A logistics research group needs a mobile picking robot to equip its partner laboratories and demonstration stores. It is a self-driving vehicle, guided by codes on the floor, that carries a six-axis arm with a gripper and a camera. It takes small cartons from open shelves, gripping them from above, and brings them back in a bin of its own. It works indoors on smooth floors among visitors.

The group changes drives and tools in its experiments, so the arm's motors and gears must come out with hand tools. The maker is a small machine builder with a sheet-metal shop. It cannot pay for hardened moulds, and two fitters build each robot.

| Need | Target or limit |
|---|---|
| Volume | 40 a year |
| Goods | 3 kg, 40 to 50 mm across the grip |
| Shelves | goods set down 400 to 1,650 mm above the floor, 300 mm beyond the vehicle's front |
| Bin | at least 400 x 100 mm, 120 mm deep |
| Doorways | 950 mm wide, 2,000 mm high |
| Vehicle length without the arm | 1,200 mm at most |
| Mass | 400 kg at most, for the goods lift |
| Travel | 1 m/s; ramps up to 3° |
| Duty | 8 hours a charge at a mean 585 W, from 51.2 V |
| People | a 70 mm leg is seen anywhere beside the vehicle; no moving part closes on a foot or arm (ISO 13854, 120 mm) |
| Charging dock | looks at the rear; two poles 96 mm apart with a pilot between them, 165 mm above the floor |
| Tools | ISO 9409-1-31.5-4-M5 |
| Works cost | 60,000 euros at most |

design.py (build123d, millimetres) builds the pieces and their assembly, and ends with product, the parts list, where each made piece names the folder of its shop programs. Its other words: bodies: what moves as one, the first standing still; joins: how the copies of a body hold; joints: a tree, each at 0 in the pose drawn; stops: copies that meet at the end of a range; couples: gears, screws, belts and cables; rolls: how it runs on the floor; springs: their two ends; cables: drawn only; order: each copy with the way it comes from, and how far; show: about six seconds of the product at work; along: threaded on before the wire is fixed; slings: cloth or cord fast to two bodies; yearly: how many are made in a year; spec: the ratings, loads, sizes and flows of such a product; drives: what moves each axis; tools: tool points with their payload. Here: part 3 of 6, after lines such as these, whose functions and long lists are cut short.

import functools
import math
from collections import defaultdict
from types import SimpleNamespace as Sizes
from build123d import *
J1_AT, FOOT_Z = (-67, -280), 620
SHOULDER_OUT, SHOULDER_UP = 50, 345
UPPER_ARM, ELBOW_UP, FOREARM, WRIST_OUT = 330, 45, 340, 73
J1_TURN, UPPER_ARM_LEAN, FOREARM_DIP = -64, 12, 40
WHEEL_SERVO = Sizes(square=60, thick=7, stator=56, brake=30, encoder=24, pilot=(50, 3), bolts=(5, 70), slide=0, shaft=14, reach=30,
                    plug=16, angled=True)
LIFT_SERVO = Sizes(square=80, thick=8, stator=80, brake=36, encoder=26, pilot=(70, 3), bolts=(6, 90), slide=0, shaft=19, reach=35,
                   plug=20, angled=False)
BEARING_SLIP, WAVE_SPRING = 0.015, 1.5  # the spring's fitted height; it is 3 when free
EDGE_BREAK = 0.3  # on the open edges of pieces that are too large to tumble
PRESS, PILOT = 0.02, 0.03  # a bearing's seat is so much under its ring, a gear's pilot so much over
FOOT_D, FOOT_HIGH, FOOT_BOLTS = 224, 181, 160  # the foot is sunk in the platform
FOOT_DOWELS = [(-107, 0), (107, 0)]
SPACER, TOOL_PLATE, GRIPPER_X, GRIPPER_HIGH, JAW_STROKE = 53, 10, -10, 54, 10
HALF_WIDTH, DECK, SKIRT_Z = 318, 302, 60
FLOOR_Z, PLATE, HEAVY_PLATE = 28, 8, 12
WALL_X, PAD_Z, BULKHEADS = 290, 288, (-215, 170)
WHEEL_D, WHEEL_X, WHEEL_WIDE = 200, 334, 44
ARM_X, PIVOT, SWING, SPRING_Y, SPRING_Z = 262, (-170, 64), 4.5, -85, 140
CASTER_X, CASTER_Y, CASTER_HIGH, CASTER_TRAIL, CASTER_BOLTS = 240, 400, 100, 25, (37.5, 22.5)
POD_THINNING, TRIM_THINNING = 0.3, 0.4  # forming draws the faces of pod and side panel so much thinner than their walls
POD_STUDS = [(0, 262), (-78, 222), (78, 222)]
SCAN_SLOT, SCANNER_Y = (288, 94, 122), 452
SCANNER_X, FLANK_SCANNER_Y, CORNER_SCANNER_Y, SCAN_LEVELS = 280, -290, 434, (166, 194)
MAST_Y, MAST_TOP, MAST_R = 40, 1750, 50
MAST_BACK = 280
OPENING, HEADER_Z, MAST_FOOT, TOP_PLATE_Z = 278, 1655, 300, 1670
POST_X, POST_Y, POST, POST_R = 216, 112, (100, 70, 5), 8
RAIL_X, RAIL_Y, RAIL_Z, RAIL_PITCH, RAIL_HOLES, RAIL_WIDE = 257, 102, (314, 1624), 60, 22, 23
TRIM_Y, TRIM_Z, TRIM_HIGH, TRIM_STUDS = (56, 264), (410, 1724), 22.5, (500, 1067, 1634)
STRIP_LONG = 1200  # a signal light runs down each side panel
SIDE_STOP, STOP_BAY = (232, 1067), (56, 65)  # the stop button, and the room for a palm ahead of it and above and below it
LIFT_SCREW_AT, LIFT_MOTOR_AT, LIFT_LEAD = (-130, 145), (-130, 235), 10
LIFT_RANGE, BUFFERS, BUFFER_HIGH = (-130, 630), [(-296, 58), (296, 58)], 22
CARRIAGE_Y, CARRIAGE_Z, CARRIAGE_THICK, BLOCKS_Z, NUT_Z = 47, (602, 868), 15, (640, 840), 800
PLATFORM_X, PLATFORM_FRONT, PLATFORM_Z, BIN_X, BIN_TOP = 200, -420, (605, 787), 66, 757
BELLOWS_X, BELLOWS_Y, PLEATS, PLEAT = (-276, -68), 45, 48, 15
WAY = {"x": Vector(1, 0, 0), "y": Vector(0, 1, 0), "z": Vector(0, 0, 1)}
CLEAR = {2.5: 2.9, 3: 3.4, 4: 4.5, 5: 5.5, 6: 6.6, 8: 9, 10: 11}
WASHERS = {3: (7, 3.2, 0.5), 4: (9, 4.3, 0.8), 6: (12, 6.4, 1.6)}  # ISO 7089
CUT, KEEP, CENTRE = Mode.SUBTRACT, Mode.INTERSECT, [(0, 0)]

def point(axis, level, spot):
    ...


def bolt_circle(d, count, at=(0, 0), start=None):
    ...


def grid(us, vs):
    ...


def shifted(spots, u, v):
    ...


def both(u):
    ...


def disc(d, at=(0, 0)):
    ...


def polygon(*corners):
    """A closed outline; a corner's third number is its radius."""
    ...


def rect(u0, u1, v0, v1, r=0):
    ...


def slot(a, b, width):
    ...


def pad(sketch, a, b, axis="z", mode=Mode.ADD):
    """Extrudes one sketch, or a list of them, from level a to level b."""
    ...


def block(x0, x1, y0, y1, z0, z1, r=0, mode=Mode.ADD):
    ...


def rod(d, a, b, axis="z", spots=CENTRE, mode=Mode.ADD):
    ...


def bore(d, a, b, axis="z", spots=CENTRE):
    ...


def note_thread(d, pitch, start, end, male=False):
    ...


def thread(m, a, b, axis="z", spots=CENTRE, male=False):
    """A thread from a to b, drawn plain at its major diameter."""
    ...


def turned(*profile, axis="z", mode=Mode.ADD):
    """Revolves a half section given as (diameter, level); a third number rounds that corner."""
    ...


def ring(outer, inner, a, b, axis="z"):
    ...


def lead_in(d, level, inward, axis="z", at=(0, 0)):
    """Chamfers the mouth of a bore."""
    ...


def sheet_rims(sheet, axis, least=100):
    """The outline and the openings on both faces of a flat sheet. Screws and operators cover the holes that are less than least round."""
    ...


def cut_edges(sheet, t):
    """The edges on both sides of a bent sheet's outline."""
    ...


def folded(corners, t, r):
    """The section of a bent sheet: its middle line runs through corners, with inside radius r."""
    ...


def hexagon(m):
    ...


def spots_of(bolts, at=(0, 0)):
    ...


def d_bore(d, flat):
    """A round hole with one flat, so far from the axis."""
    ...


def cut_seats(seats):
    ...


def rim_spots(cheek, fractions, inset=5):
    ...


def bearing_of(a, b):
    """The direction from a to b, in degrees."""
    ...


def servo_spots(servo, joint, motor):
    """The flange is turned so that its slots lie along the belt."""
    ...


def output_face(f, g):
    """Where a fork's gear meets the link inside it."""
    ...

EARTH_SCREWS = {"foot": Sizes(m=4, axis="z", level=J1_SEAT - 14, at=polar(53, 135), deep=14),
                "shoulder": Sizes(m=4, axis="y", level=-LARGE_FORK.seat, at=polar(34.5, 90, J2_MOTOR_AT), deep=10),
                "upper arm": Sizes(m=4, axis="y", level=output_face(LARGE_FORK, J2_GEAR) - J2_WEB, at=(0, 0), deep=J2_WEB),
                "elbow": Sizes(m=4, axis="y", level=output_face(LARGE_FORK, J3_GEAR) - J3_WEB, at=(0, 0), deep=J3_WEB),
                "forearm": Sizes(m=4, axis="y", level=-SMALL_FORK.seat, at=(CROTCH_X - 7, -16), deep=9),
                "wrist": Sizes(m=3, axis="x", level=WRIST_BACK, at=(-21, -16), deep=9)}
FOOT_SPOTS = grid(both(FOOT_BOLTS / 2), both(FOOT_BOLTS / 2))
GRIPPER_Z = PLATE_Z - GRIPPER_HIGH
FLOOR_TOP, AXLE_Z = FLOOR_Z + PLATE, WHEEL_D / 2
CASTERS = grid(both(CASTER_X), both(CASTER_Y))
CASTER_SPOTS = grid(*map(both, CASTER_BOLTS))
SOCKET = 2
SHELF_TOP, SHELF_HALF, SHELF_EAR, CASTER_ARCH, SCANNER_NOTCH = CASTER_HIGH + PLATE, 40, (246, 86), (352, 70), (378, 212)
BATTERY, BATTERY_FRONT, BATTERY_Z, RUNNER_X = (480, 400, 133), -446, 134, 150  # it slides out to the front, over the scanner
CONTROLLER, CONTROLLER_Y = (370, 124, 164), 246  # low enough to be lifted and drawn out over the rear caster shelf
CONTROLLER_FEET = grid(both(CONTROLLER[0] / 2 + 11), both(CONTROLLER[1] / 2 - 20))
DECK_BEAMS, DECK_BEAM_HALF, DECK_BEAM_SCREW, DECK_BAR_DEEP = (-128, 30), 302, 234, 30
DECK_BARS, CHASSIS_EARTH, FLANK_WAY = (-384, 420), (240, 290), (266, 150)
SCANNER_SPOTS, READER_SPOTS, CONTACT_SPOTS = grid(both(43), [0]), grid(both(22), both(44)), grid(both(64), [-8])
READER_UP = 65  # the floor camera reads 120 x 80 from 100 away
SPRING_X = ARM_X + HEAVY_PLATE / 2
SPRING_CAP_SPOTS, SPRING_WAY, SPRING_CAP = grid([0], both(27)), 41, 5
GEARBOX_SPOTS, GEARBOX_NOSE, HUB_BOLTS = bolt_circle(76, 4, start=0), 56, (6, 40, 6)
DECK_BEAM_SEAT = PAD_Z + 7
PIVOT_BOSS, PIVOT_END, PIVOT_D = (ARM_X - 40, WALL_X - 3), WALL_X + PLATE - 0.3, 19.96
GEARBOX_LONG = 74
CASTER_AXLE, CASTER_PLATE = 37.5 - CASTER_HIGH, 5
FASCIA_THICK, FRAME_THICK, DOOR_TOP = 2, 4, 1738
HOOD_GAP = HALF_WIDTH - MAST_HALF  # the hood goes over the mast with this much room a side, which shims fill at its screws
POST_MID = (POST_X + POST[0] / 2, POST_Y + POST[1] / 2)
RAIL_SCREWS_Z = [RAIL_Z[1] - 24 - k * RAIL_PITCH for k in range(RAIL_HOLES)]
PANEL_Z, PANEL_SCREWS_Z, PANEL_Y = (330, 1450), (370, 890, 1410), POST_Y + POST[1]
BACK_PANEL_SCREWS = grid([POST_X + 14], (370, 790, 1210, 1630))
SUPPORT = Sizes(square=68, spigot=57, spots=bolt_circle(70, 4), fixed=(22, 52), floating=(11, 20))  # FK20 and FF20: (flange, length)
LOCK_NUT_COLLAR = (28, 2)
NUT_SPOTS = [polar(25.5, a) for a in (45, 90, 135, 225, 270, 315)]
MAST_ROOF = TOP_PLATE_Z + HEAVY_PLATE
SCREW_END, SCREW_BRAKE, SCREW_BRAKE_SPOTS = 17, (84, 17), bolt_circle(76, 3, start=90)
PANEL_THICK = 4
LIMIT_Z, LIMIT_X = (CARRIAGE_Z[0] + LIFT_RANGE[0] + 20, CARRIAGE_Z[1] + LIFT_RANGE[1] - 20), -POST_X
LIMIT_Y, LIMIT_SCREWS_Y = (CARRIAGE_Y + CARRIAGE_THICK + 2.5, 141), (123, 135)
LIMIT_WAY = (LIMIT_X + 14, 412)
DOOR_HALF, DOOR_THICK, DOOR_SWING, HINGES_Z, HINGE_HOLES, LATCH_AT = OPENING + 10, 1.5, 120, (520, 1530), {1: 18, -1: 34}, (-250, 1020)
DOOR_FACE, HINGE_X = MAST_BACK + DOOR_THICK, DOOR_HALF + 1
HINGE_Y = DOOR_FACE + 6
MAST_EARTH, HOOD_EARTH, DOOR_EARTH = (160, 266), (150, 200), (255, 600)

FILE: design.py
def make_post(side):
    """The origin lies on the tube's middle line at floor level."""
    (w, d, wall), x0 = POST, side * POST_MID[0]
    with BuildPart() as p:
        pad(rect(*both(w / 2), *both(d / 2), POST_R) - rect(*both(w / 2 - wall), *both(d / 2 - wall), POST_R - wall), MAST_FOOT,
            TOP_PLATE_Z)
        bore(CLEAR[8], -d / 2, wall - d / 2, "y", grid([side * RAIL_X - x0], RAIL_SCREWS_Z))  # room for the tap behind the rail's bed
        thread(5, d / 2, d / 2 - wall, "y", grid([0], PANEL_SCREWS_Z))
        thread(5, side * w / 2, side * (w / 2 - wall), "x", grid([0], TRIM_STUDS))
        if side > 0:
            thread(4, -d / 2, wall - d / 2, "y", shifted(BACK_PANEL_SCREWS, -x0, 0))
        else:
            thread(4, w / 2, w / 2 - wall, "x", grid([y - POST_MID[1] for y in LIMIT_SCREWS_Y], LIMIT_Z))
    return p.part


RAIL_BED = Sizes(wide=30, thick=12, left=-RAIL_WIDE / 2 - 2, z=(RAIL_Z[0] - 5, RAIL_Z[1] + 5))


def make_rail_bed():
    """A flat bar on the post, whose seat and shoulder are milled in the welded mast. y = 0 is the seat."""
    b, back = RAIL_BED, POST_Y - RAIL_Y
    with BuildPart() as p:
        block(b.left, b.left + b.wide, back - b.thick, back, *b.z)
        block(b.left, RAIL_WIDE / 2, back - b.thick, 0, *b.z, mode=CUT)
        thread(6, 0, back, "y", grid([0], RAIL_SCREWS_Z))
    return p.part


def make_rail():
    """Size 25 profile rail. y = 0 is its seat."""
    side = [(11.5, 0), (11.5, -7), (8, -11), (8, -14), (11.5, -17), (11.5, -20), (9.5, -22)]
    with BuildPart() as p:
        pad(polygon(*side, *((-u, v) for u, v in side[::-1])), *RAIL_Z)
        bore(CLEAR[6], 0, -22, "y", grid([0], RAIL_SCREWS_Z))
        bore(11, -13, -22, "y", grid([0], RAIL_SCREWS_Z))
    return p.part


BLOCK_SPOTS = grid(both(17.5), both(17.5))


def make_rail_block():
    side = [(11.55, -5.5), (11.55, -7.03), (8.05, -11.02), (8.05, -13.98), (11.55, -16.97), (11.55, -20.02), (9.52, -22.05)]
    with BuildPart() as p:
        pad(polygon((24, -5.5), *side, *((-u, v) for u, v in side[::-1]), (-24, -5.5), (-24, -40), (24, -40)), -42, 42)
        thread(6, -40, -28, "y", BLOCK_SPOTS)
    return p.part


def make_ball_screw():
    """25 x 10, rolled, with the ends that FK20 and FF20 take; one flat drives brake and pulley. The ball track is not drawn."""
    low, shoulder, top = MAST_FOOT + 4, MAST_FOOT + SUPPORT.floating[1], TOP_PLATE_Z - SUPPORT.fixed[1]
    end = MAST_ROOF + LIFT_SERVO.reach
    with BuildPart() as p:
        turned((0, low), (20 + PRESS, low), (20 + PRESS, shoulder), (25, shoulder), (25, top), (20, top), (20, MAST_ROOF), (0, MAST_ROOF))
        note_thread(20, 1, (0, 0, MAST_ROOF), (0, 0, TOP_PLATE_Z - 2), True)
        pad(d_bore(SCREW_END, 0.42 * SCREW_END), MAST_ROOF, end)
        thread(5, end, end - 13)
    return p.part


def make_screw_brake():
    """Holds the ball screw itself, so that the carriage stays up without its belt. z = 0 lies on the mast top."""
    d, high = SCREW_BRAKE
    with BuildPart() as p:
        ring(d, 30, 0, high)
        bore(62, 3, 7)
        bore(CLEAR[4], 0, high, spots=SCREW_BRAKE_SPOTS)
    return p.part


def make_screw_brake_disc():
    with BuildPart() as p:
        rod(27, 1, SCREW_BRAKE[1] - 1)
        rod(61, 3.3, 6.7)
        pad(d_bore(SCREW_END + 0.02, 0.42 * SCREW_END + 0.01), 0, SCREW_BRAKE[1], mode=CUT)
    return p.part


HANDWHEEL = Sizes(d=74, thick=5, grips=12, grip=12, seat=LIFT_SERVO.reach - 1.1 * LIFT_SERVO.shaft)


def make_handwheel():
    """Sits on the flat of the lift motor's shaft, behind the door. With the brakes released, 30 N at its rim winds the platform up."""
    h, shaft = HANDWHEEL, LIFT_SERVO.shaft
    with BuildPart() as p:
        rod(h.d, 0, h.thick)
        bore(h.grip, 0, h.thick, spots=bolt_circle(h.d + h.grip / 2, h.grips, start=0))
        fillet([edge for edge in p.edges().filter_by(Axis.Z) if math.hypot(*tuple(edge.center())[:2]) > h.d / 2 - 0.1], 2)
        pad(d_bore(shaft + 0.2, 0.42 * shaft + 0.1), 0, h.thick, mode=CUT)
    return p.part


def make_ball_nut():
    """z = 0 is the face of its flange that bears under the bracket."""
    with BuildPart() as p:
        pad(disc(62) & rect(-24, 24, -40, 40), -12, 0)
        rod(40, 0, 50)
        bore(25.1, -12, 50)
        bore(CLEAR[6], -12, 0, spots=NUT_SPOTS)
    return p.part


def make_top_bearing():
    flange, long = SUPPORT.fixed
    with BuildPart() as p:
        block(*both(SUPPORT.square / 2), *both(SUPPORT.square / 2), -flange, 0, 6)
        rod(SUPPORT.spigot, -long, -flange)
        bore(30.1, -long, 0)
        bore(36.1, -40, -12)
        bore(CLEAR[6], -flange, 0, spots=SUPPORT.spots)
    return p.part


def make_top_bearing_rings():
    with BuildPart() as p:
        ring(30, 20, -SUPPORT.fixed[1], 0)
        ring(36, 20, -39.95, -12.05)
    return p.part


def make_bearing_nut():
    """Its collar bears on the inner rings alone, and holds the hexagon's corners off the support's housing."""
    collar, high = LOCK_NUT_COLLAR
    with BuildPart() as p:
        rod(collar, 0, high)
        pad(hexagon(20), high, 11)
        bore(20, 0, 11)
        note_thread(20, 1, (0, 0, 0), (0, 0, 11))
    return p.part


def make_low_bearing():
    flange, long = SUPPORT.floating
    with BuildPart() as p:
        block(*both(SUPPORT.square / 2), *both(SUPPORT.square / 2), 0, flange, 6)
        rod(SUPPORT.spigot, flange, long)
        bore(30.1, 0, long)
        bore(CLEAR[6], 0, flange, spots=SUPPORT.spots)
    return p.part


def make_buffer():
    with BuildPart() as p:
        turned((0, 0), (25, 0), (23, BUFFER_HIGH, 3), (0, BUFFER_HIGH))
        thread(6, -10, 0, male=True)
    return p.part


def make_limit_switch():
    """x = 0 lies on the post; its face looks at the carriage."""
    with BuildPart() as p:
        block(0, 12, *LIMIT_Y, -9, 9, 1)
        bore(CLEAR[4], 0, 12, "x", grid(LIMIT_SCREWS_Y, [0]))
    return p.part


def back_panel_blank():
    left = BELLOWS_X[1] - 2
    with BuildPart() as p:
        pad(folded([(left, CARRIAGE_Y + CARRIAGE_THICK + 3), (left, POST_Y - 0.75), (POST_X + 22, POST_Y - 0.75)], 1.5, 1.5), MAST_FOOT + 2,
            TOP_PLATE_Z - 2)
        bore(CLEAR[4], POST_Y - 2, POST_Y, "y", BACK_PANEL_SCREWS)
    return p.part


def make_back_panel():
    with BuildPart() as p:
        add(back_panel_blank())
        chamfer(cut_edges(p.part, 1.5), EDGE_BREAK)
    return p.part


# Cased units on the electrical panel, as (width, height, depth) and the middle (x, z)
UNITS = {"Inverter": ((300, 200, 80), [(-20, 450)]), "Wheel drive": ((90, 130, 45), [(-150, 680), (-30, 680)]),
         "Lift drive": ((90, 150, 55), [(-150, 880)]),
         "Converter": ((110, 160, 50), [(150, 690)]), "Contactor": ((50, 60, 55), [(180, 480)]), "Main fuse": ((30, 70, 35), [(-198, 480)]),
         "Bus terminals": ((60, 80, 50), [(55, 660)]), "Control fuse": ((24, 60, 35), [(-215, 680)]),
         "Earth bar": ((60, 36, 35), [(172, 385)]),
         "Safety controller": ((70, 110, 75), [(190, 900)]), "Vehicle computer": ((170, 130, 60), [(-110, 1130)]),
         "Vision computer": ((170, 130, 60), [(-110, 1330)]),
         "Network switch": ((60, 120, 70), [(170, 1300)])}
BOARD, BOARD_AT, BOARD_HOLES = (126, 70), (20, 890), grid(both(58), both(30))
BOARD_EDGES = {-1: ("vehicle computer", "vision computer", "network switch", "tool", "drives", "release", "rescue"),
               1: ("pendant", "floor camera", "safety controller", "coil", "enable", "supply", "fans")}
BOARD_TERMINALS = {name: (16 * k - 8 * (len(names) - 1), edge) for edge, names in BOARD_EDGES.items() for k, name in enumerate(names)}
# At the top of the stroke the drag chain's loop ends 32 under the mast top
CHAIN = Sizes(left=-62, radius=100, thick=26, wide=50, y=145, fixed=1040, turn=1210)
CHAIN_RIGHT = CHAIN.left + 2 * CHAIN.radius
CHAIN_SCREWS, CHAIN_PANEL_SCREWS, PANEL_WAY = [(CHAIN.y + v, NUT_Z + 20)
                                               for v in both(14)], grid([CHAIN_RIGHT], (CHAIN.fixed + 8, CHAIN.fixed + 28)), (CHAIN_RIGHT, 990)

GROMMETS = {"Large grommet": (50, PANEL_WAY), "Small grommet": (12, LIMIT_WAY)}


def unit_spots(size, at=(0, 0)):
    return [(at[0], at[1] + v) for v in both(size[1] / 2 + 8)]


def make_panel_unit(size):
    """y = 0 lies on the panel."""
    w, h, deep = size
    with BuildPart() as p:
        pad(rect(*both(w / 2), *both(h / 2), 3), 0, deep, "y")
        pad(rect(*both(w / 2 - 4), *both(h / 2 + 15), 3), 0, 2, "y")
        bore(CLEAR[4], 0, 2, "y", unit_spots(size))
        for side in both(1):  # sockets for the plugs
            block(4 - w / 2, w / 2 - 4, 6, 32, side * h / 2, side * (h / 2 - SOCKET), 2, CUT)
        if w > 80:
            pad([rect(u - 2, u + 2, 12 - h / 2, h / 2 - 12) for u in range(12 - w // 2, w // 2 - 10, 11)], deep - 6, deep, "y", CUT)
    return p.part


def make_electrical_panel():
    with BuildPart() as p:
        pad(rect(*both(POST_MID[0] + 16), *PANEL_Z, 8), 0, PANEL_THICK, "y")
        bore(CLEAR[5], 0, PANEL_THICK, "y", grid(both(POST_MID[0]), PANEL_SCREWS_Z))
        for d, at in GROMMETS.values():
            bore(d, 0, PANEL_THICK, "y", [at])
        bore(CLEAR[4], 0, PANEL_THICK, "y", CHAIN_PANEL_SCREWS)
        thread(4, PANEL_THICK, 0, "y", [s for size, places in UNITS.values() for at in places for s in unit_spots(size, at)])
        thread(3, PANEL_THICK, 0, "y", shifted(BOARD_HOLES, *BOARD_AT))
    return p.part


def make_grommet(name):
    d, _ = GROMMETS[name]
    with BuildPart() as p:
        turned((d - 5, -2), (d - 1, -2), (d + 1.2, 0), (d, 0), (d, PANEL_THICK), (d + 6, PANEL_THICK), (d + 6, PANEL_THICK + 2, 1),
               (d - 5, PANEL_THICK + 2, 1))
    return p.part


def make_standoff(m, long, stud):
    with BuildPart() as p:
        pad(hexagon(m), 0, long)
        thread(m, -stud, 0, male=True)
        thread(m, long, max(long - 2.6 * m, 1))
    return p.part


def make_distribution_board():
    with BuildPart() as p:
        block(*both(BOARD[0] / 2), *both(BOARD[1] / 2), 0, 1.6)
        bore(3.2, 0, 1.6, spots=BOARD_HOLES)
    return p.part


def make_chain_end(moving):
    """The drag chain's end bracket on the nut bracket or on the electrical panel. The chain between them stands with the cables."""
    c, (x, z) = CHAIN, (CHAIN.left, NUT_Z) if moving else (CHAIN_RIGHT, CHAIN.fixed)
    with BuildPart() as p:
        pad(rect(x - c.thick / 2, x + c.thick / 2, c.y - c.wide / 2, c.y + c.wide / 2,
                 1) - rect(x + 2 - c.thick / 2, x - 2 + c.thick / 2, c.y + 4 - c.wide / 2, c.y - 4 + c.wide / 2), z, z + 40)
        if moving:
            bore(CLEAR[4], x - c.thick, x, "x", CHAIN_SCREWS)
            bore(9, x, x + c.thick, "x", CHAIN_SCREWS)
        else:
            block(x - 10, x + 10, c.y + c.wide / 2, PANEL_Y, z, z + 36)
            thread(4, PANEL_Y, PANEL_Y - 11, "y", CHAIN_PANEL_SCREWS)
    return p.part


def make_bellows(high):
    """One cover for above and below the carriage; it opens to 1056 and closes to 70."""
    half = high / PLEATS / 2
    front = [(math.sqrt(PLEAT ** 2 - half ** 2) * (k % 2), k * half) for k in range(2 * PLEATS + 1)]
    with BuildPart() as p:
        pad(polygon(*front, *((u + 1.2, v) for u, v in front[::-1])), *BELLOWS_X, "x")
        for z in (0, high - 1.5):
            block(*BELLOWS_X, 0, PLEAT + 1.2, z, z + 1.5)
    return p.part


def fascia_blank(rear):
    """The rear one is the door's frame, whose higher opening lays the lift's belt bare."""
    thick, header = (FRAME_THICK, DOOR_TOP - 16) if rear else (FASCIA_THICK, HEADER_Z)
    with BuildPart() as p:
        outer = polygon((-HALF_WIDTH, DECK), (HALF_WIDTH, DECK), (HALF_WIDTH, MAST_TOP - 1.5, MAST_R - 1.5),
                        (-HALF_WIDTH, MAST_TOP - 1.5, MAST_R - 1.5))
        pad(outer - polygon((-OPENING, 0), (OPENING, 0), (OPENING, header, 5), (-OPENING, header, 5)), 0, thick, "y")
        if rear:
            thread(5, thick, 0, "y", hinge_screws(1))
    return p.part


def make_fascia(rear):
    with BuildPart() as p:
        add(fascia_blank(rear))
        chamfer([edge for rim in sheet_rims(p.part, "y") for edge in rim.edges()], EDGE_BREAK)
    return p.part


BLEND = Sizes(wide=24, long=42, high=62, radius=38, lip=1.5)


def make_mast_blend():
    """Sweeps the deck up into a leg of the fascia. The origin lies in the corner between them."""
    b = BLEND
    with BuildPart() as p:
        pad(polygon((0, 0), (0, b.high), (-b.lip, b.high), (-b.lip - 2, b.lip, b.radius), (-b.long, b.lip), (-b.long, 0)), *both(b.wide / 2),
            "x")
    return p.part


def mast_casing_blank(side):
    """One half of the hood's side and roof."""
    out = side * (HALF_WIDTH + 0.75)
    with BuildPart() as p:
        pad(folded([(out, FLOOR_TOP + 2), (out, MAST_TOP - 0.75), (0, MAST_TOP - 0.75)], 1.5, MAST_R - 1.5), MAST_Y, MAST_BACK, "y")
        bore(CLEAR[6], 0, side * 400, "x", grid([POST_MID[1]], TRIM_STUDS))
        bore(18, 0, side * 400, "x", POD_STUDS[2:])
        bore(OPERATOR, 0, side * 400, "x", [SIDE_STOP])
        bore(8, 0, side * 400, "x", [STRIP_WAY])
        if side > 0:
            bore(CLEAR[5], MAST_TOP - 2, MAST_TOP, spots=[HOOD_EARTH])
    return p.part


def make_mast_casing(side):
    with BuildPart() as p:
        add(mast_casing_blank(side))
        ends = p.faces().filter_by(Axis.Y)
        chamfer([edge for end in ends for edge in end.edges() if edge.length > 2], EDGE_BREAK)
    return p.part


OPERATOR, STRIP_WAY = 22.3, (212, 980)  # the hole for a 22 mm operator; where the signal light's lead enters the hood
# The rear door with its controls and fans
CONTROLS = {name: (110 - 55 * k, 1300) for k, name in enumerate(("Stop button", "Horn", "Service socket", "Brake release", "Reset button",
                                                                 "Main switch"))}
CONTROLS |= {"Network socket": (27.5, 1375), "Brake selector": (-82.5, 1375)}  # their leads drop between the others
FANS, FAN_SPOTS, LATCH_SPOTS = [(-20, 1540), (120, 1540)], grid(both(35.75), both(35.75)), grid([0], both(16))
STIFFENER, STIFFENER_X, STIFFENER_Z = (15, 2), 190, (330, 1640)


def hinge_screws(leaf):
    """leaf: 1 on the frame, -1 on the door."""
    return grid([HINGE_X + leaf * HINGE_HOLES[leaf]], [z + v for z in HINGES_Z for v in both(18)])


def door_blank():
    with BuildPart() as p:
        pad(rect(*both(DOOR_HALF), DECK + 8, DOOR_TOP, 10), 0, DOOR_THICK, "y")
        bore(CLEAR[4], 0, DOOR_THICK, "y", [s for at in FANS for s in shifted(FAN_SPOTS, *at)] + shifted(LATCH_SPOTS, *LATCH_AT))
        bore(CLEAR[6], 0, DOOR_THICK, "y", hinge_screws(-1))  # wide, for the scatter of the welded frame
        bore(OPERATOR, 0, DOOR_THICK, "y", list(CONTROLS.values()))
        bore(18, 0, DOOR_THICK, "y", [LATCH_AT])
        bore(CLEAR[5], 0, DOOR_THICK, "y", [DOOR_EARTH])
        vents = [slot((u - 26, v + k * 10), (u + 26, v + k * 10), 6) for u, v in FANS for k in range(-3, 4)]
        vents += [slot((u - 50, 370 + k * 14), (u + 50, 370 + k * 14), 6) for u in (-130, 0, 130) for k in range(6)]
        pad(vents, 0, DOOR_THICK, "y", CUT)
    return p.part


def make_door():
    with BuildPart() as p:
        add(door_blank())
        chamfer([edge for rim in sheet_rims(p.part, "y") for edge in rim.edges()], EDGE_BREAK)
    return p.part

def make_door_stiffener():
    """An aluminium angle, bonded to the door. The origin lies in its heel."""
    leg, wall = STIFFENER
    with BuildPart() as p:
        pad(polygon((0, 0), (leg, 0), (leg, wall), (wall, wall), (wall, leg), (0, leg)), *STIFFENER_Z)
    return p.part


def make_hinge_leaf(leaf):
    """The origin lies on the pin. The frame's leaf has the pin and the outer knuckles, the door's the middle one with the stop."""
    seat = (MAST_BACK if leaf > 0 else DOOR_FACE) - HINGE_Y
    with BuildPart() as p:
        block(0, leaf * (HINGE_HOLES[leaf] + 10), seat, seat + 4, -30, 30)
        bore(12.4, -30, 30)
        for low, high in ((-30, -15), (15, 30)) if leaf > 0 else ((-14.95, 14.95),):
            rod(12, low, high)
            block(0, leaf * 8, seat, seat + 4, low, high)
        if leaf > 0:
            rod(6, -15, 15)
        else:
            stop = MAST_BACK + 4 - HINGE_Y
            pad(Rot(0, 0, DOOR_SWING) * rect(3, 10, stop, stop + 4), -14.95, 14.95)
            bore(6.05, -15, 15)
        bore(CLEAR[5], seat, seat + 4, "y", shifted(hinge_screws(leaf)[:2], -HINGE_X, -HINGES_Z[0]))
    return p.part


def make_latch():
    """z = 0 lies on the door's inner face; the key's collar stands out through the door."""
    with BuildPart() as p:
        block(-12, 12, -22, 22, -10, 0, 4)
        rod(17, 0, 6)
        bore(10.1, -10, 6)
        thread(4, 0, -10, spots=LATCH_SPOTS)
    return p.part


def make_latch_cam():
    """Its cranked tongue turns in behind the door's frame."""
    with BuildPart() as p:
        rod(10, -13, -1)
        block(-3, 3, -3, 3, -1, 5)
        pad(polygon((9, -13), (9, -10.05), (-24, -10.05), (-27, -FRAME_THICK), (-42, -FRAME_THICK), (-42, -FRAME_THICK - 3),
                    (-29, -FRAME_THICK - 3), (-26, -13)), -8, 8, "y")
    return p.part


def make_shim():
    with BuildPart() as p:
        block(-15, 15, -15, 15, 0, HOOD_GAP, 3)
        pad(slot((0, 0), (-20, 0), 6), 0, HOOD_GAP, mode=CUT)
    return p.part


def make_fan():
    with BuildPart() as p:
        block(-40, 40, -40, 40, -25, 0, 4)
        bore(76, -25, 0)
        rod(32, -25, 0)
        pad([rect(-39, 39, -2, 2), rect(-2, 2, -39, 39)], -3, 0)
        thread(4, 0, -25, spots=FAN_SPOTS)
    return p.part


def make_panel_switch(head):
    """A 22 mm operator, sounder or capped socket; z = 0 lies on the sheet's face."""
    with BuildPart() as p:
        turned((0, -11), (22, -11), (22, 0), (29, 0), (29, 9), (18, 9), (18, 15), (head, 15), (head, 27, 8), (0, 29))
        note_thread(22, 1.5, (0, 0, -1.5), (0, 0, -11), True)
    return p.part


def make_contact_block():
    with BuildPart() as p:
        block(-15, 15, -20, 20, -30, -1.5, 2)
        bore(22, -12, -1.5)
        note_thread(22, 1.5, (0, 0, -1.5), (0, 0, -12))
    return p.part


def trim_body(wall=0):
    """z = 0 is the rim; y is the height above the floor. The rear edge sweeps round the stop button in an open bay."""
    front, back, middle = TRIM_Y[0] + wall, TRIM_Y[1] - wall, SIDE_STOP[1]
    end, bay, half = TRIM_Z[1] - middle - wall, SIDE_STOP[0] - STOP_BAY[0] - wall, STOP_BAY[1] + wall
    side = [(bay, half, 50 + wall), (back, half, 24 - wall), (back, end, 36 - wall), (front, end, 36 - wall)]
    outline = polygon(*((u, middle + v, r) for u, v, r in side), *((u, middle - v, r) for u, v, r in side[::-1]))
    with BuildPart() as p:
        extrude(outline, amount=TRIM_HIGH - wall, dir=WAY["z"], taper=TRIM_DRAFT)
        fillet(p.faces().sort_by(Axis.Z)[-1].edges(), 12 - wall)
    return p.part


TRIM_WALL, TRIM_DRAFT, STRIP_LEAD = 2.5, 5, (sum(TRIM_Z) / 2, 6)


def make_side_panel():
    """Drawn for the right; the left one is the same piece upside down, so its holes are symmetric."""
    with BuildPart() as p:
        add(trim_body())
        add(trim_body(TRIM_WALL), mode=CUT)
        block(*TRIM_Y, *TRIM_Z, 0.5, TRIM_HIGH - TRIM_THINNING, mode=KEEP)
        bore(CLEAR[6], 10, 30, spots=grid([POST_MID[1]], TRIM_STUDS))
        bore(5, TRIM_Y[0], TRIM_Y[0] + 6, "x", [STRIP_LEAD])
    return p.part


def make_signal_light():
    """Lies on the side panel's front edge, and is drawn in that panel's coordinates."""
    (low, high), middle, lean = (2, 10), STRIP_LEAD[0], math.tan(math.radians(TRIM_DRAFT))
    with BuildPart() as p:
        pad(polygon((TRIM_Y[0] + low * lean, low), (TRIM_Y[0] + high * lean, high), (TRIM_Y[0] - 3, high, 1.5), (TRIM_Y[0] - 3, low, 1.5)),
            middle - STRIP_LONG / 2, middle + STRIP_LONG / 2, "y")
    return p.part


# ---------------------------------------------------------------- carriage and platform

CARRIAGE_BACK, GUSSET_X = CARRIAGE_Y + CARRIAGE_THICK, 184  # floor and gussets under the cover
CARRIAGE_BLOCKS = grid(both(RAIL_X), BLOCKS_Z)
NUT_BRACKET_SPOTS = grid([LIFT_SCREW_AT[0] + u for u in both(20)], [NUT_Z + 20])
FLOOR_EDGE_SPOTS = grid((-140, -50, 50, 140), [FOOT_Z - 7.5])
GUSSET_BACK_Z, GUSSET_FLOOR_Y = (660, 725), (-10, -120, -230)
CARRIAGE_WAY = (-100, 715)
COVER_SCREWS_Y, COVER_SCREWS_X, BIN_SCREWS_X = (-370, 0), (-165, 30), (100, 165)
ANTENNA_SCREWS, ANTENNA_WAY = [(-320, 640), (-320, 668)], (-320, 654)
PLATFORM_SHEET, PLATFORM_THICK, GUSSET_TIP = 2, 15, -250
PLATFORM_IN = PLATFORM_X - PLATFORM_SHEET
FOOT_SUNK = 5  # the heads of the foot's screws
SAFETY_PAD = Sizes(thick=30, back=3, recess=7, screws=grid(both(150), (-395, 15)), lead=(-125, -60))
FLOOR_SEATS = [(18, -PLATFORM_THICK, FOOT_SUNK - PLATFORM_THICK, "z", at) for at in shifted(FOOT_SPOTS, *J1_AT)]
HATCH, HATCH_SPOTS = 150, bolt_circle(166, 4, start=0)  # under the foot, where a hand reaches the plug of J1


def carriage_plate_blank():
    blocks = [s for at in CARRIAGE_BLOCKS for s in shifted(BLOCK_SPOTS, *at)]
    from_behind = FLOOR_EDGE_SPOTS + grid(both(GUSSET_X + 6), GUSSET_BACK_Z)
    with BuildPart() as p:
        pad(rect(*both(RAIL_X + 53), *CARRIAGE_Z, 3), 0, CARRIAGE_THICK, "y")
        bore(CLEAR[6], 0, CARRIAGE_THICK, "y", blocks + from_behind)
        bore(11, 0, 7, "y", blocks)
        bore(CLEAR[8], 0, CARRIAGE_THICK, "y", NUT_BRACKET_SPOTS)
        bore(46, 0, CARRIAGE_THICK, "y", [CARRIAGE_WAY])
    return p.part


def carriage_rims(plate):
    """The outline, the cables' way and the mouths of the counterbores."""
    return sheet_rims(plate, "y", 30)


def make_carriage_plate():
    with BuildPart() as p:
        add(carriage_plate_blank())
        chamfer([edge for rim in carriage_rims(p.part) for edge in rim.edges()], EDGE_BREAK)
    return p.part


def make_platform_floor():
    front = PLATFORM_FRONT + PLATFORM_SHEET
    with BuildPart() as p:
        pad(polygon((-PLATFORM_IN, front, 3), (PLATFORM_IN, front, 3), (PLATFORM_IN, CARRIAGE_Y), (-PLATFORM_IN, CARRIAGE_Y)),
            -PLATFORM_THICK, 0)
        block(J1_AT[0] - 70, J1_AT[0] + 70, -150, -20, -PLATFORM_THICK, 0, 30, CUT)  # a hand reaches the arm's plug from below
        bore(HATCH, -PLATFORM_THICK, 0, spots=[J1_AT])
        thread(4, -PLATFORM_THICK, 0, spots=shifted(HATCH_SPOTS, *J1_AT))
        bore(CLEAR[10], -PLATFORM_THICK, 0, spots=shifted(FOOT_SPOTS, *J1_AT))
        cut_seats(FLOOR_SEATS)
        thread(5, -PLATFORM_THICK, 0, spots=SAFETY_PAD.screws)
        bore(6, -PLATFORM_THICK, 0, spots=shifted(FOOT_DOWELS, *J1_AT))
        bore(CLEAR[6], -PLATFORM_THICK, 0, spots=grid(both(GUSSET_X + 6), GUSSET_FLOOR_Y))
        thread(6, CARRIAGE_Y, CARRIAGE_Y - 19, "y", shifted(FLOOR_EDGE_SPOTS, 0, -FOOT_Z))
        thread(4, front, front + 12, "y", grid(COVER_SCREWS_X + BIN_SCREWS_X, [-7.5]))
        for side in both(1):
            thread(4, side * PLATFORM_IN, side * (PLATFORM_IN - 12), "x", grid([COVER_SCREWS_Y[0], -60], [-7.5]))
    return p.part


def make_hatch_cover():
    with BuildPart() as p:
        rod(HATCH + 30, 0, 1.5)
        bore(CLEAR[4], 0, 1.5, spots=HATCH_SPOTS)
    return p.part


def make_safety_pad():
    """A switching foam bumper on a metal back, under the whole platform and the edges of its covers. z = 0 lies on the platform's floor."""
    s = SAFETY_PAD
    with BuildPart() as p:
        block(*both(PLATFORM_X), PLATFORM_FRONT, BELLOWS_Y - 3, -s.thick, 0, 5)
        fillet(p.faces().sort_by(Axis.Z)[0].edges(), 3)
        pad(Pos(*J1_AT) * rect(*both(93), *both(93), 10), -s.recess, 0, mode=CUT)
        bore(12, -s.recess, 0, spots=grid(both(GUSSET_X + 6), GUSSET_FLOOR_Y))
        bore(CLEAR[5], -s.back, 0, spots=s.screws)
        bore(11, -s.thick, -s.back, spots=s.screws)
    return p.part


def gusset_outline(stock=0):
    back, low = CARRIAGE_Y + stock, FOOT_Z - stock
    return polygon((back, low), (back, BIN_TOP - 7), (5, BIN_TOP - 7, 20), (GUSSET_TIP, FOOT_Z + 26, 10), (GUSSET_TIP, low))


def make_gusset():
    with BuildPart() as p:
        pad(gusset_outline(), *both(HEAVY_PLATE / 2), "x")
        thread(6, CARRIAGE_Y, CARRIAGE_Y - 19, "y", grid([0], GUSSET_BACK_Z))
        thread(6, FOOT_Z, FOOT_Z + 19, spots=grid([0], GUSSET_FLOOR_Y))
    return p.part


NUT_BRACKET, NUT_BRACKET_HIGH, NUT_BORE = (-34, CHAIN.left - CHAIN.thick / 2 - LIFT_SCREW_AT[0], CARRIAGE_BACK - LIFT_SCREW_AT[1], 34,
                                           3), 40, 40.1


def make_nut_bracket():
    """The origin lies on the screw's axis, on the face that takes the nut's flange."""
    _, right, front, *_ = NUT_BRACKET
    with BuildPart() as p:
        pad(rect(*NUT_BRACKET), 0, NUT_BRACKET_HIGH)
        bore(NUT_BORE, 0, NUT_BRACKET_HIGH)
        lead_in(NUT_BORE, 0, 1)
        thread(6, 0, 19, spots=NUT_SPOTS)
        thread(8, front, front + 22, "y", shifted(NUT_BRACKET_SPOTS, -LIFT_SCREW_AT[0], -NUT_Z))
        thread(4, right, right - 12, "x", shifted(CHAIN_SCREWS, -LIFT_SCREW_AT[1], -NUT_Z))
    return p.part


def platform_cover_blank():
    """Hides the arm's foot; its right flange is the wall of the goods bin."""
    t, h, (low, top), r = PLATFORM_SHEET, PLATFORM_SHEET / 2, PLATFORM_Z, PLATFORM_SHEET
    with BuildPart() as p:
        pad(folded([(h - PLATFORM_X, low), (h - PLATFORM_X, top - h), (BIN_X - h, top - h), (BIN_X - h, FOOT_Z + 0.5)], t, r),
            PLATFORM_FRONT + t + r + 1, CARRIAGE_Y - 0.5, "y")
        pad(folded([(PLATFORM_FRONT + h, low), (PLATFORM_FRONT + h, top - h), (-300, top - h)], t, r), t + r + 1 - PLATFORM_X,
            BIN_X - t - r - 1, "x")
        bore(FOOT_D + 6, top - t, top, spots=[J1_AT])
        bore(CLEAR[4], PLATFORM_FRONT, PLATFORM_FRONT + t, "y", grid(COVER_SCREWS_X, [FOOT_Z - 7.5]))
        bore(CLEAR[4], -PLATFORM_X, -PLATFORM_IN, "x", grid([COVER_SCREWS_Y[0], -60], [FOOT_Z - 7.5]))
        bore(CLEAR[3], -PLATFORM_X, -PLATFORM_IN, "x", ANTENNA_SCREWS)
        bore(7, -PLATFORM_X, -PLATFORM_IN, "x", [ANTENNA_WAY])
    return p.part


def make_platform_cover():
    with BuildPart() as p:
        add(platform_cover_blank())
        opening = [edge for edge in p.edges().filter_by(GeomType.CIRCLE) if edge.radius > FOOT_D / 2]
        chamfer(cut_edges(p.part, PLATFORM_SHEET) + opening, EDGE_BREAK)
    return p.part


def bin_wall_blank():
    t, h = PLATFORM_SHEET, PLATFORM_SHEET / 2
    with BuildPart() as p:
        pad(folded([(BIN_X - 3, PLATFORM_FRONT + h), (PLATFORM_X - h, PLATFORM_FRONT + h), (PLATFORM_X - h, CARRIAGE_Y - 0.5)], t, t),
            PLATFORM_Z[0], BIN_TOP)
        bore(CLEAR[4], PLATFORM_FRONT, PLATFORM_FRONT + t, "y", grid(BIN_SCREWS_X, [FOOT_Z - 7.5]))
        bore(CLEAR[4], PLATFORM_X, PLATFORM_IN, "x", grid([COVER_SCREWS_Y[0], -60], [FOOT_Z - 7.5]))
    return p.part


def make_bin_wall():
    with BuildPart() as p:
        add(bin_wall_blank())
        chamfer(cut_edges(p.part, PLATFORM_SHEET), EDGE_BREAK)
    return p.part


def make_antenna():
    """x = 0 lies on the platform's side."""
    with BuildPart() as p:
        pad(polygon((0, 603), (-10, 603), (-19, 618, 8), (-19, 674, 6), (-12, 684), (0, 684)), -336, -304, "y")
        pad(disc(11, (-6.5, -320)), 684, 826)
        fillet(p.faces().sort_by(Axis.Z)[-1].edges(), 4)
        bore(CLEAR[3], -20, 0, "x", ANTENNA_SCREWS)
        bore(6.2, -20, -4, "x", ANTENNA_SCREWS)
    return p.part


# ---------------------------------------------------------------- where each copy stands, and the order of assembly

places, bodies, joins, joints, couples, order = defaultdict(list), defaultdict(list), [], [], [], []
benches = [order]
# A nylon patch bears being undone, and leaves the ABS covers unharmed
LOCKS = {"Screw": "thread lock", "Hex screw": "thread lock", "Button screw": "nylon patch"}
UP, DOWN, FRONT, BACK, RIGHT, LEFT = (0, 0, 1), (0, 0, -1), (0, -1, 0), (0, 1, 0), (1, 0, 0), (-1, 0, 0)


def facing(axis, side, level, spot=(0, 0)):
    """A place whose z looks along an axis, to that side."""
    return Location(Plane(point(axis, level, spot), WAY["y" if axis == "x" else "x"], WAY[axis] * side))


def numbers(vector):
    return [round(v, 4) for v in vector]


class Link:
    """A body of the robot, with the frame in which its pieces are placed."""

    def __init__(self, body, frame=Location()):
        self.body, self.frame = body, frame

    def at(self, place):
        return Link(self.body, self.frame * place)

    def spot(self, *xyz):
        return numbers((self.frame * Pos(*xyz)).position)

    def way(self, way):
        return numbers((self.frame * Pos(*way)).position - self.frame.position)

    def copy(self, name, place=Location()):
        places[name].append(self.frame * place)
        bodies[self.body].append(f"{name}-{len(places[name])}")
        return bodies[self.body][-1]

    def step(self, way, travel, *copies, then=None):
        """Puts copies in from one way; then: a second move, or a list of moves, that takes them clear of the rest."""
        path = [Vector(way) * travel, *(then if isinstance(then, list) else [then])]
        move = {"path": [self.way(leg) for leg in path]} if then else {"from": self.way(way), "travel": travel}
        benches[-1].append({"put": list(copies), **move})
        return copies

    def put(self, name, way, travel, place=Location(), then=None, **joined):
        """One copy, and what it is welded, glued or pressed to."""
        copy, = self.step(way, travel, self.copy(name, place), then=then)
        joins.extend([copy, other, how] for how, others in joined.items() for other in ([others] if isinstance(others, str) else others))
        return copy

    def screw(self, m, length, axis, side, level, spots, kind="Screw", sunk=0, then=None, washers=False):
        """Screws whose heads bear at level, on that side."""
        if washers:
            self.step(tuple(WAY[axis] * side), length + 2 + sunk, *(self.copy(f"Washer M{m}", facing(axis, side, level, s)) for s in spots),
                      then=then)
            level += side * WASHERS[m][2]
        copies = [self.copy(f"{kind} M{m}x{length} with {LOCKS[kind]}", facing(axis, side, level, s)) for s in spots]
        return self.step(tuple(WAY[axis] * side), length + 2 + sunk, *copies, then=then)

    def button(self, *how):
        return self.screw(*how, kind="Button screw")

    def nuts(self, m, axis, side, level, spots):
        return self.step(tuple(WAY[axis] * side), 12, *(self.copy(f"Lock nut M{m}", facing(axis, side, level, s)) for s in spots))

    def dowels(self, d, length, way, low, spots, into):
        """Upright dowels, from the level low, pressed into a copy."""
        for spot in spots:
            self.put(f"Dowel {d}x{length}", way, length + 2, Pos(*spot, low), press=into)

    def diamond_pin(self, d, length, way, tip, spot, locator, into):
        """An upright pin whose head ends at the level tip, relieved toward the pilot or dowel at locator. It is set in retaining
        compound."""
        self.put(f"Diamond pin {d}x{length}", way, length + 2,
                 Pos(*spot, tip) * Rot(0, 0, bearing_of(locator, spot)) * Rot(180 * (way == UP), 0, 0), glue=into)

    def hinge(self, name, moves, xyz=(0, 0, 0), axis=UP, **more):
        joints.append({"name": name, "type": "hinge", "on": self.body, "moves": moves, "at": self.spot(*xyz), "axis": self.way(axis),
                       **more})


def aside(name):
    """Opens a group that is built on the bench; done() closes it."""
    order.append({"group": name, "steps": []})
    benches.append(order[-1]["steps"])


def done():
    benches.pop()
    return "@" + order[-1]["group"]


def fit_servo(name, seat, rotor, way, travel):
    """A housed servo goes in as one. seat: its flange's face, with z along the shaft."""
    parts = (seat.copy(f"{name} motor stator"), Link(rotor, seat.frame).copy(f"{name} motor rotor"), seat.copy(f"{name} brake"),
             seat.copy(f"{name} encoder"))
    seat.step(way, travel, *parts)
    seat.hinge(rotor, rotor)
    return parts


def fit_bearing(name, seat, inner_body, way, travel):
    return seat.step(way, travel, seat.copy(f"{name} outer ring"), Link(inner_body, seat.frame).copy(f"{name} inner ring"))


def fit_belt(name, kinds, belt, link, axis, level, joint, motor, bodies_turned, m, turn=0):
    """Two pulleys on shafts that end at level. The joint's has no flanges, so that the belt slides onto it together with the motor's
    pulley. The motor is then drawn back in its slots with a spring balance, and its screws are tightened. turn: where the flat of
    its shaft looks."""
    floor, way = 3 if m == 5 else 2, tuple(WAY[axis])
    low, (driven, driver) = level + floor - belt.width - 3, (Link(body, link.frame) for body in bodies_turned)
    wheel = driven.put(f"{kinds[0]} pulley {belt.joint}T", way, 20, facing(axis, 1, low, joint))
    driven.button(m, 2 * m + 2, axis, 1, level + floor, [joint])
    aside(f"{name} belt")
    pinion = driver.put(f"{kinds[1]} pulley {belt.motor}T", way, 20, facing(axis, 1, low, motor) * Rot(0, 0, turn))
    copy = link.copy(f"{name} belt", Location(Plane(point(axis, low, joint), point(axis, low, motor) - point(axis, low, joint), way)))
    benches[-1].append({"put": [copy], "in_place": "wound"})
    link.step(way, 20, done())
    driver.button(m, 2 * m + 2, axis, 1, level + floor, [motor])
    couples.append({"follows": driver.body, "drive": driven.body, "between": [pinion, wheel], "belt": copy})


def fit_gear(name, seat, output, way, travel):
    """A strain wave unit. seat: its input face, with z toward the output; output: the same face on the link that it turns."""
    turning = f"{name} input"
    parts = seat.copy(f"{name} gear housing"), output.copy(f"{name} flexspline"), Link(turning, seat.frame).copy(f"{name} wave generator")
    seat.step(way, travel, *parts)
    seat.hinge(turning, turning)
    return parts


def gear_couple(name, g, parts, side=1):
    couples.append({"follows": f"{name} input", "drive": name, "ratio": -side * g.ratio, "between": [parts[2], parts[1]], "unit": True})


def servo_seat(f, servo, joint, motor):
    """The flange's face of a motor in a cheek, with x toward the joint."""
    return facing("y", 1, f.seat + servo.thick, motor) * Rot(0, 0, -bearing_of(motor, joint))


def fit_fork_joint(name, fork, link, f, g, servo, belt, joint, motor, web, size):
    """Gear and belt on the +y cheek, trunnion and cable way on the other."""
    outside, hub = f.seat + g.thick, fork.at(facing("y", -1, -f.seat, joint))
    gear = fit_gear(name, fork.at(facing("y", -1, outside, joint)), link.at(facing("y", -1, outside)), DOWN, 70)
    gear_couple(name, g, gear, -1)
    fork.screw(g.bolts[0], 4 * g.bolts[0], "y", 1, outside, spots_of(g.bolts, joint))
    link.screw(g.out_bolts[0], {8: 25, 6: 20, 4: 12}[g.out_bolts[0]], "y", -1, output_face(f, g) - web, spots_of(g.out_bolts), sunk=f.seat)
    outer, _ = fit_bearing(f"{size} fork bearing", Link(link.body, fork.frame * facing("y", 1, -f.link, joint)), fork.body, DOWN, 40)
    joins.append([outer, bodies[link.body][0], "press"])
    hub.put(f"{size} trunnion", UP, 30)
    hub.screw(f.bolts[0], 12 if f.bolts[0] == 4 else 8, "z", 1, f.flange[1], spots_of(f.bolts))
    fit_servo(name, fork.at(servo_seat(f, servo, joint, motor)), f"{name} rotor", UP, 130)
    fork.screw(servo.bolts[0], 16 if servo.bolts[0] == 4 else 12, "y", 1, f.seat + servo.thick, servo_spots(servo, joint, motor),
               washers=True)
    fit_belt(name, (size, size), belt, fork, "y", outside + g.reach, joint, motor, (f"{name} input", f"{name} rotor"),
             5 if g.shaft > 10 else 3, -bearing_of(motor, joint))


def fit_covers(name, link, cheek, seam, screws):
    """screws: their places along the rim, for each side."""
    for side, job in ((1, "belt"), (-1, "cable")):
        past_antenna = (0, 0, 160) if (name, job) == ("Shoulder", "cable") else None
        link.put(f"{name} {job} cover", (0, side, 0), 20 if past_antenna else 50, then=past_antenna)
        link.screw(3, 10, "y", side, side * (seam + 4), rim_spots(cheek, screws[side]))


def fit_frameless_drive(name, seat, output, v, housing=None):
    """Rotor, stator, bearing, brake, encoder and gear in line. Without a housing they go into a can, on the bench."""
    rotor = Link(f"{name} input", seat.frame)
    aside(f"{name} rotor")
    shaft = rotor.put(f"{name} rotor shaft", UP, 10)
    rotor.put(f"{name} motor rotor", DOWN, 90, glue=shaft)
    spindle = done()
    if not housing:
        aside(f"{name} drive")
    can = housing or seat.put(f"{name} motor can", UP, 10)
    bearing, spring = seat.at(Pos(0, 0, -v.floor - v.bearing[2])), Pos(0, 0, -WAVE_SPRING)
    if not housing:
        bearing.put(f"{name} wave spring", UP, 70, spring)
    _, inner = fit_bearing(f"{name} rotor bearing", bearing, rotor.body, DOWN if housing else UP, 70)
    seat.put(f"{name} motor stator", UP, 50, glue=can)
    seat.step(UP, 100, spindle)  # a sleeve backs the inner ring from behind
    if housing:
        bearing.put(f"{name} wave spring", DOWN, 45, spring)
    brake = seat.step(DOWN, 45, seat.copy(f"{name} brake"), rotor.copy(f"{name} brake disc"))
    encoder = seat.step(DOWN, 25, seat.copy(f"{name} encoder"), rotor.copy(f"{name} encoder disc"))
    seat.screw(v.bolts[0], {4: 40, 3: 35, 2.5: 20}[v.bolts[0]], "z", -1, -v.rear - v.brake[1] - v.encoder, spots_of(v.bolts))
    gear = fit_gear(name, seat, output, UP, 30)
    gear_couple(name, v.gear, gear)
    joins.extend([[inner, shaft, "press"], [brake[1], shaft, "glue"], [encoder[1], shaft, "glue"]])
    if not housing:
        output.put(f"{name} cable tube", UP, 140, glue=gear[1])
        seat.step(UP, 140, done())
        seat.screw(v.gear.bolts[0], 25, "z", 1, v.gear.thick, spots_of(v.gear.bolts))


frame, carriage, door = Link("frame"), Link("carriage"), Link("door")
foot = carriage.at(Pos(*J1_AT, FOOT_Z))
shoulder = Link("shoulder", foot.frame * Rot(0, 0, J1_TURN))
upper_arm = Link("upper arm", shoulder.frame * Pos(SHOULDER_OUT, 0, SHOULDER_UP) * Rot(0, UPPER_ARM_LEAN, 0))
elbow = Link("elbow", upper_arm.frame * Pos(0, 0, UPPER_ARM) * Rot(0, FOREARM_DIP - UPPER_ARM_LEAN, 0))
forearm = Link("forearm", elbow.frame * Pos(0, 0, ELBOW_UP))
wrist = Link("wrist", forearm.frame * Pos(FOREARM, 0, 0) * Rot(0, 90 - FOREARM_DIP, 0))
hand = Link("hand", Pos((wrist.frame * Pos(WRIST_OUT, 0, 0)).position))
gripper = hand.at(Pos(GRIPPER_X, 0, GRIPPER_Z))
LINKS = dict(zip(EARTH_SCREWS, (foot, shoulder, upper_arm, elbow, forearm, wrist)))
SIDES = {1: "right", -1: "left"}
FLANK_SCANNERS, CORNER_SCANNERS = ([Pos(side * SCANNER_X, y, SHELF_TOP) * Rot(0, 0, 90) for side in SIDES]
                                   for y in (FLANK_SCANNER_Y, CORNER_SCANNER_Y))


def fit_earth_screw(link, sunk):
    s = EARTH_SCREWS[link]
    LINKS[link].screw(s.m, 8, s.axis, -1, s.level, [s.at], "Button screw", sunk)


def build_chassis():
    floor = frame.put("Floor plate", UP, 10, Pos(0, 0, FLOOR_Z))
    walls = [frame.put("Side wall", UP, 30, Pos(x, 0, 0), weld=floor) for x in (WALL_X, -WALL_X - PLATE)]
    heads = [frame.put(name, UP, 280, Pos(0, y, 0), weld=[floor, *walls]) for name, y in zip(("Front bulkhead", "Bulkhead"), BULKHEADS)]
    shelves = [frame.put("Caster shelf", UP, 210, Rot(0, 0, turn) * Pos(0, CASTER_Y, CASTER_HIGH), weld=walls) for turn in (180, 0)]
    for (side, wall), place in zip(zip(SIDES, walls), FLANK_SCANNERS):
        frame.put("Battery runner", UP, 200, Pos(side * RUNNER_X, 0, 0), weld=[shelves[0], heads[0]])
        frame.put("Scanner shelf", (side, 0, 0), 90, place * Pos(0, 0, -PLATE), weld=wall)
    for y in DECK_BARS:
        frame.put("Deck bar", UP, 40, Pos(0, y, 0), weld=walls)
    frame.put("Mast pad", UP, 30, Pos(0, 0, PAD_Z - HEAVY_PLATE), weld=[walls[0], heads[1]])
    frame.put("Mast pad", UP, 30, Pos(0, 0, PAD_Z) * Rot(0, 180, 0), weld=[walls[1], heads[1]])

    for k, at in enumerate(CASTERS, 1):
        top = frame.at(Pos(*at, CASTER_HIGH))
        fork, wheel = Link(f"caster fork {k}", top.frame), Link(f"caster wheel {k}", top.frame * Pos(0, CASTER_TRAIL, CASTER_AXLE))
        top.step(DOWN, 110, top.copy("Caster plate"), fork.copy("Caster fork"), wheel.copy("Caster wheel"))
        top.screw(8, 12, "z", -1, -CASTER_PLATE, CASTER_SPOTS)
        top.hinge(f"caster swivel {k}", fork.body)
        fork.hinge(wheel.body, wheel.body, (0, CASTER_TRAIL, CASTER_AXLE), RIGHT)

    for side, word in SIDES.items():
        arm = Link(f"{word} swing arm")
        axle = arm.at(facing("x", side, side * ARM_X, (0, AXLE_Z)) * Rot(0, 0, 180))  # the motor's socket looks to the rear
        aside(f"{word} drive")
        plate = arm.put("Swing arm", UP, 10, Pos(side * (ARM_X + HEAVY_PLATE / 2) - HEAVY_PLATE / 2, 0, AXLE_Z))
        boss = arm.put("Pivot boss", (side, 0, 0), 70, facing("x", side, side * PIVOT_BOSS[0], PIVOT), weld=plate)
        for end, level in zip((-side, side), PIVOT_BOSS):
            arm.put("Pivot bush", (end, 0, 0), 30, facing("x", end, side * level, PIVOT), press=boss)
        wheel, rotor = Link(f"{word} wheel", axle.frame), Link(f"{word} wheel rotor", axle.frame)
        box = axle.step(DOWN, 100, axle.copy("Wheel gearbox"), wheel.copy("Wheel gearbox output"), rotor.copy("Wheel gearbox input"))
        axle.screw(6, 20, "z", -1, -10, GEARBOX_SPOTS)
        fit_servo("Wheel", axle.at(Pos(0, 0, -GEARBOX_LONG)), rotor.body, DOWN, 30)
        axle.screw(5, 16, "z", -1, -GEARBOX_LONG - WHEEL_SERVO.thick, bolt_circle(WHEEL_SERVO.bolts[1], 4))
        frame.step((-side, 0, 0), 65, done(), then=[(0, 0, 80), (-side * 66, 0, 0), (0, 0, 190)])
        frame.hinge(f"{word} suspension", arm.body, (side * SPRING_X, *PIVOT), RIGHT, range=both(SWING))
        arm.hinge(wheel.body, wheel.body, (side * WHEEL_X, 0, AXLE_Z), RIGHT)
        couples.append({"follows": rotor.body, "drive": wheel.body, "ratio": side * 25, "between": [box[2], box[1]], "unit": True})
    collars = [frame.at(Location(Plane((side * (PIVOT_BOSS[0] - 3), *PIVOT), (0, -side, 0), (-side, 0, 0)))) for side in SIDES]
    for collar in collars:
        collar.put("Shaft collar", UP, 20, then=(0, 260, 0))
    frame.put("Pivot shaft", RIGHT, 610, facing("x", 1, 0, PIVOT))
    for (side, word), collar in zip(SIDES.items(), collars):
        collar.put("Set screw M6x6", BACK, 240, facing("y", 1, 15.975, (0, 7)))
        frame.put("Shaft washer", (side, 0, 0), 10, facing("x", side, side * (WALL_X + PLATE), PIVOT))
        frame.screw(6, 12, "x", side, side * (WALL_X + PLATE + 1.6), [PIVOT])
        frame.put("Wheel spring", UP, 130, Pos(side * SPRING_X, SPRING_Y, SPRING_Z))
        cap = frame.at(Pos(side * SPRING_X, SPRING_Y, PAD_Z))
        cap.put("Spring cap", UP, 30)
        cap.screw(5, 35, "z", 1, SPRING_CAP, SPRING_CAP_SPOTS, "Hex screw")  # fully threaded; it bites while the spring is still free
        wheel = Link(f"{word} wheel", facing("x", side, side * WHEEL_X, (0, AXLE_Z)))
        wheel.step(UP, 20, wheel.copy("Wheel hub"), wheel.copy("Wheel tyre"))
        wheel.screw(6, 20, "z", 1, 22, spots_of(HUB_BOLTS))

    frame.step(UP, 270, *(frame.copy("Camera standoff", Pos(*s, FLOOR_TOP)) for s in READER_SPOTS))
    frame.put("Floor camera", UP, 210, Pos(0, 0, FLOOR_TOP + READER_UP))
    frame.screw(5, 10, "z", 1, FLOOR_TOP + READER_UP + 4, READER_SPOTS)
    for way, place in zip((FRONT, RIGHT, LEFT, RIGHT, LEFT), (Pos(0, -SCANNER_Y, FLOOR_TOP), *FLANK_SCANNERS, *CORNER_SCANNERS)):
        frame.put("Laser scanner", way, 100, place)
        frame.at(place).screw(5, 10, "z", 1, 4, SCANNER_SPOTS)
    collector = frame.at(Pos(0, CASTER_Y, SHELF_TOP))
    collector.put("Charging contacts", FRONT, 100, then=(0, 0, 200))
    collector.screw(6, 12, "z", 1, 4, CONTACT_SPOTS)
    frame.put("Arm controller", UP, 280, Pos(0, CONTROLLER_Y, FLOOR_TOP))
    frame.screw(6, 12, "z", 1, FLOOR_TOP + 4, shifted(CONTROLLER_FEET, 0, CONTROLLER_Y))
    frame.screw(6, 12, "z", 1, FLOOR_TOP, [CHASSIS_EARTH])
    frame.step(UP, 40, *(frame.copy("Deck beam", Pos(0, y, 0)) for y in DECK_BEAMS))
    frame.button(5, 16, "z", 1, DECK_BEAM_SEAT, grid(both(DECK_BEAM_SCREW), DECK_BEAMS))
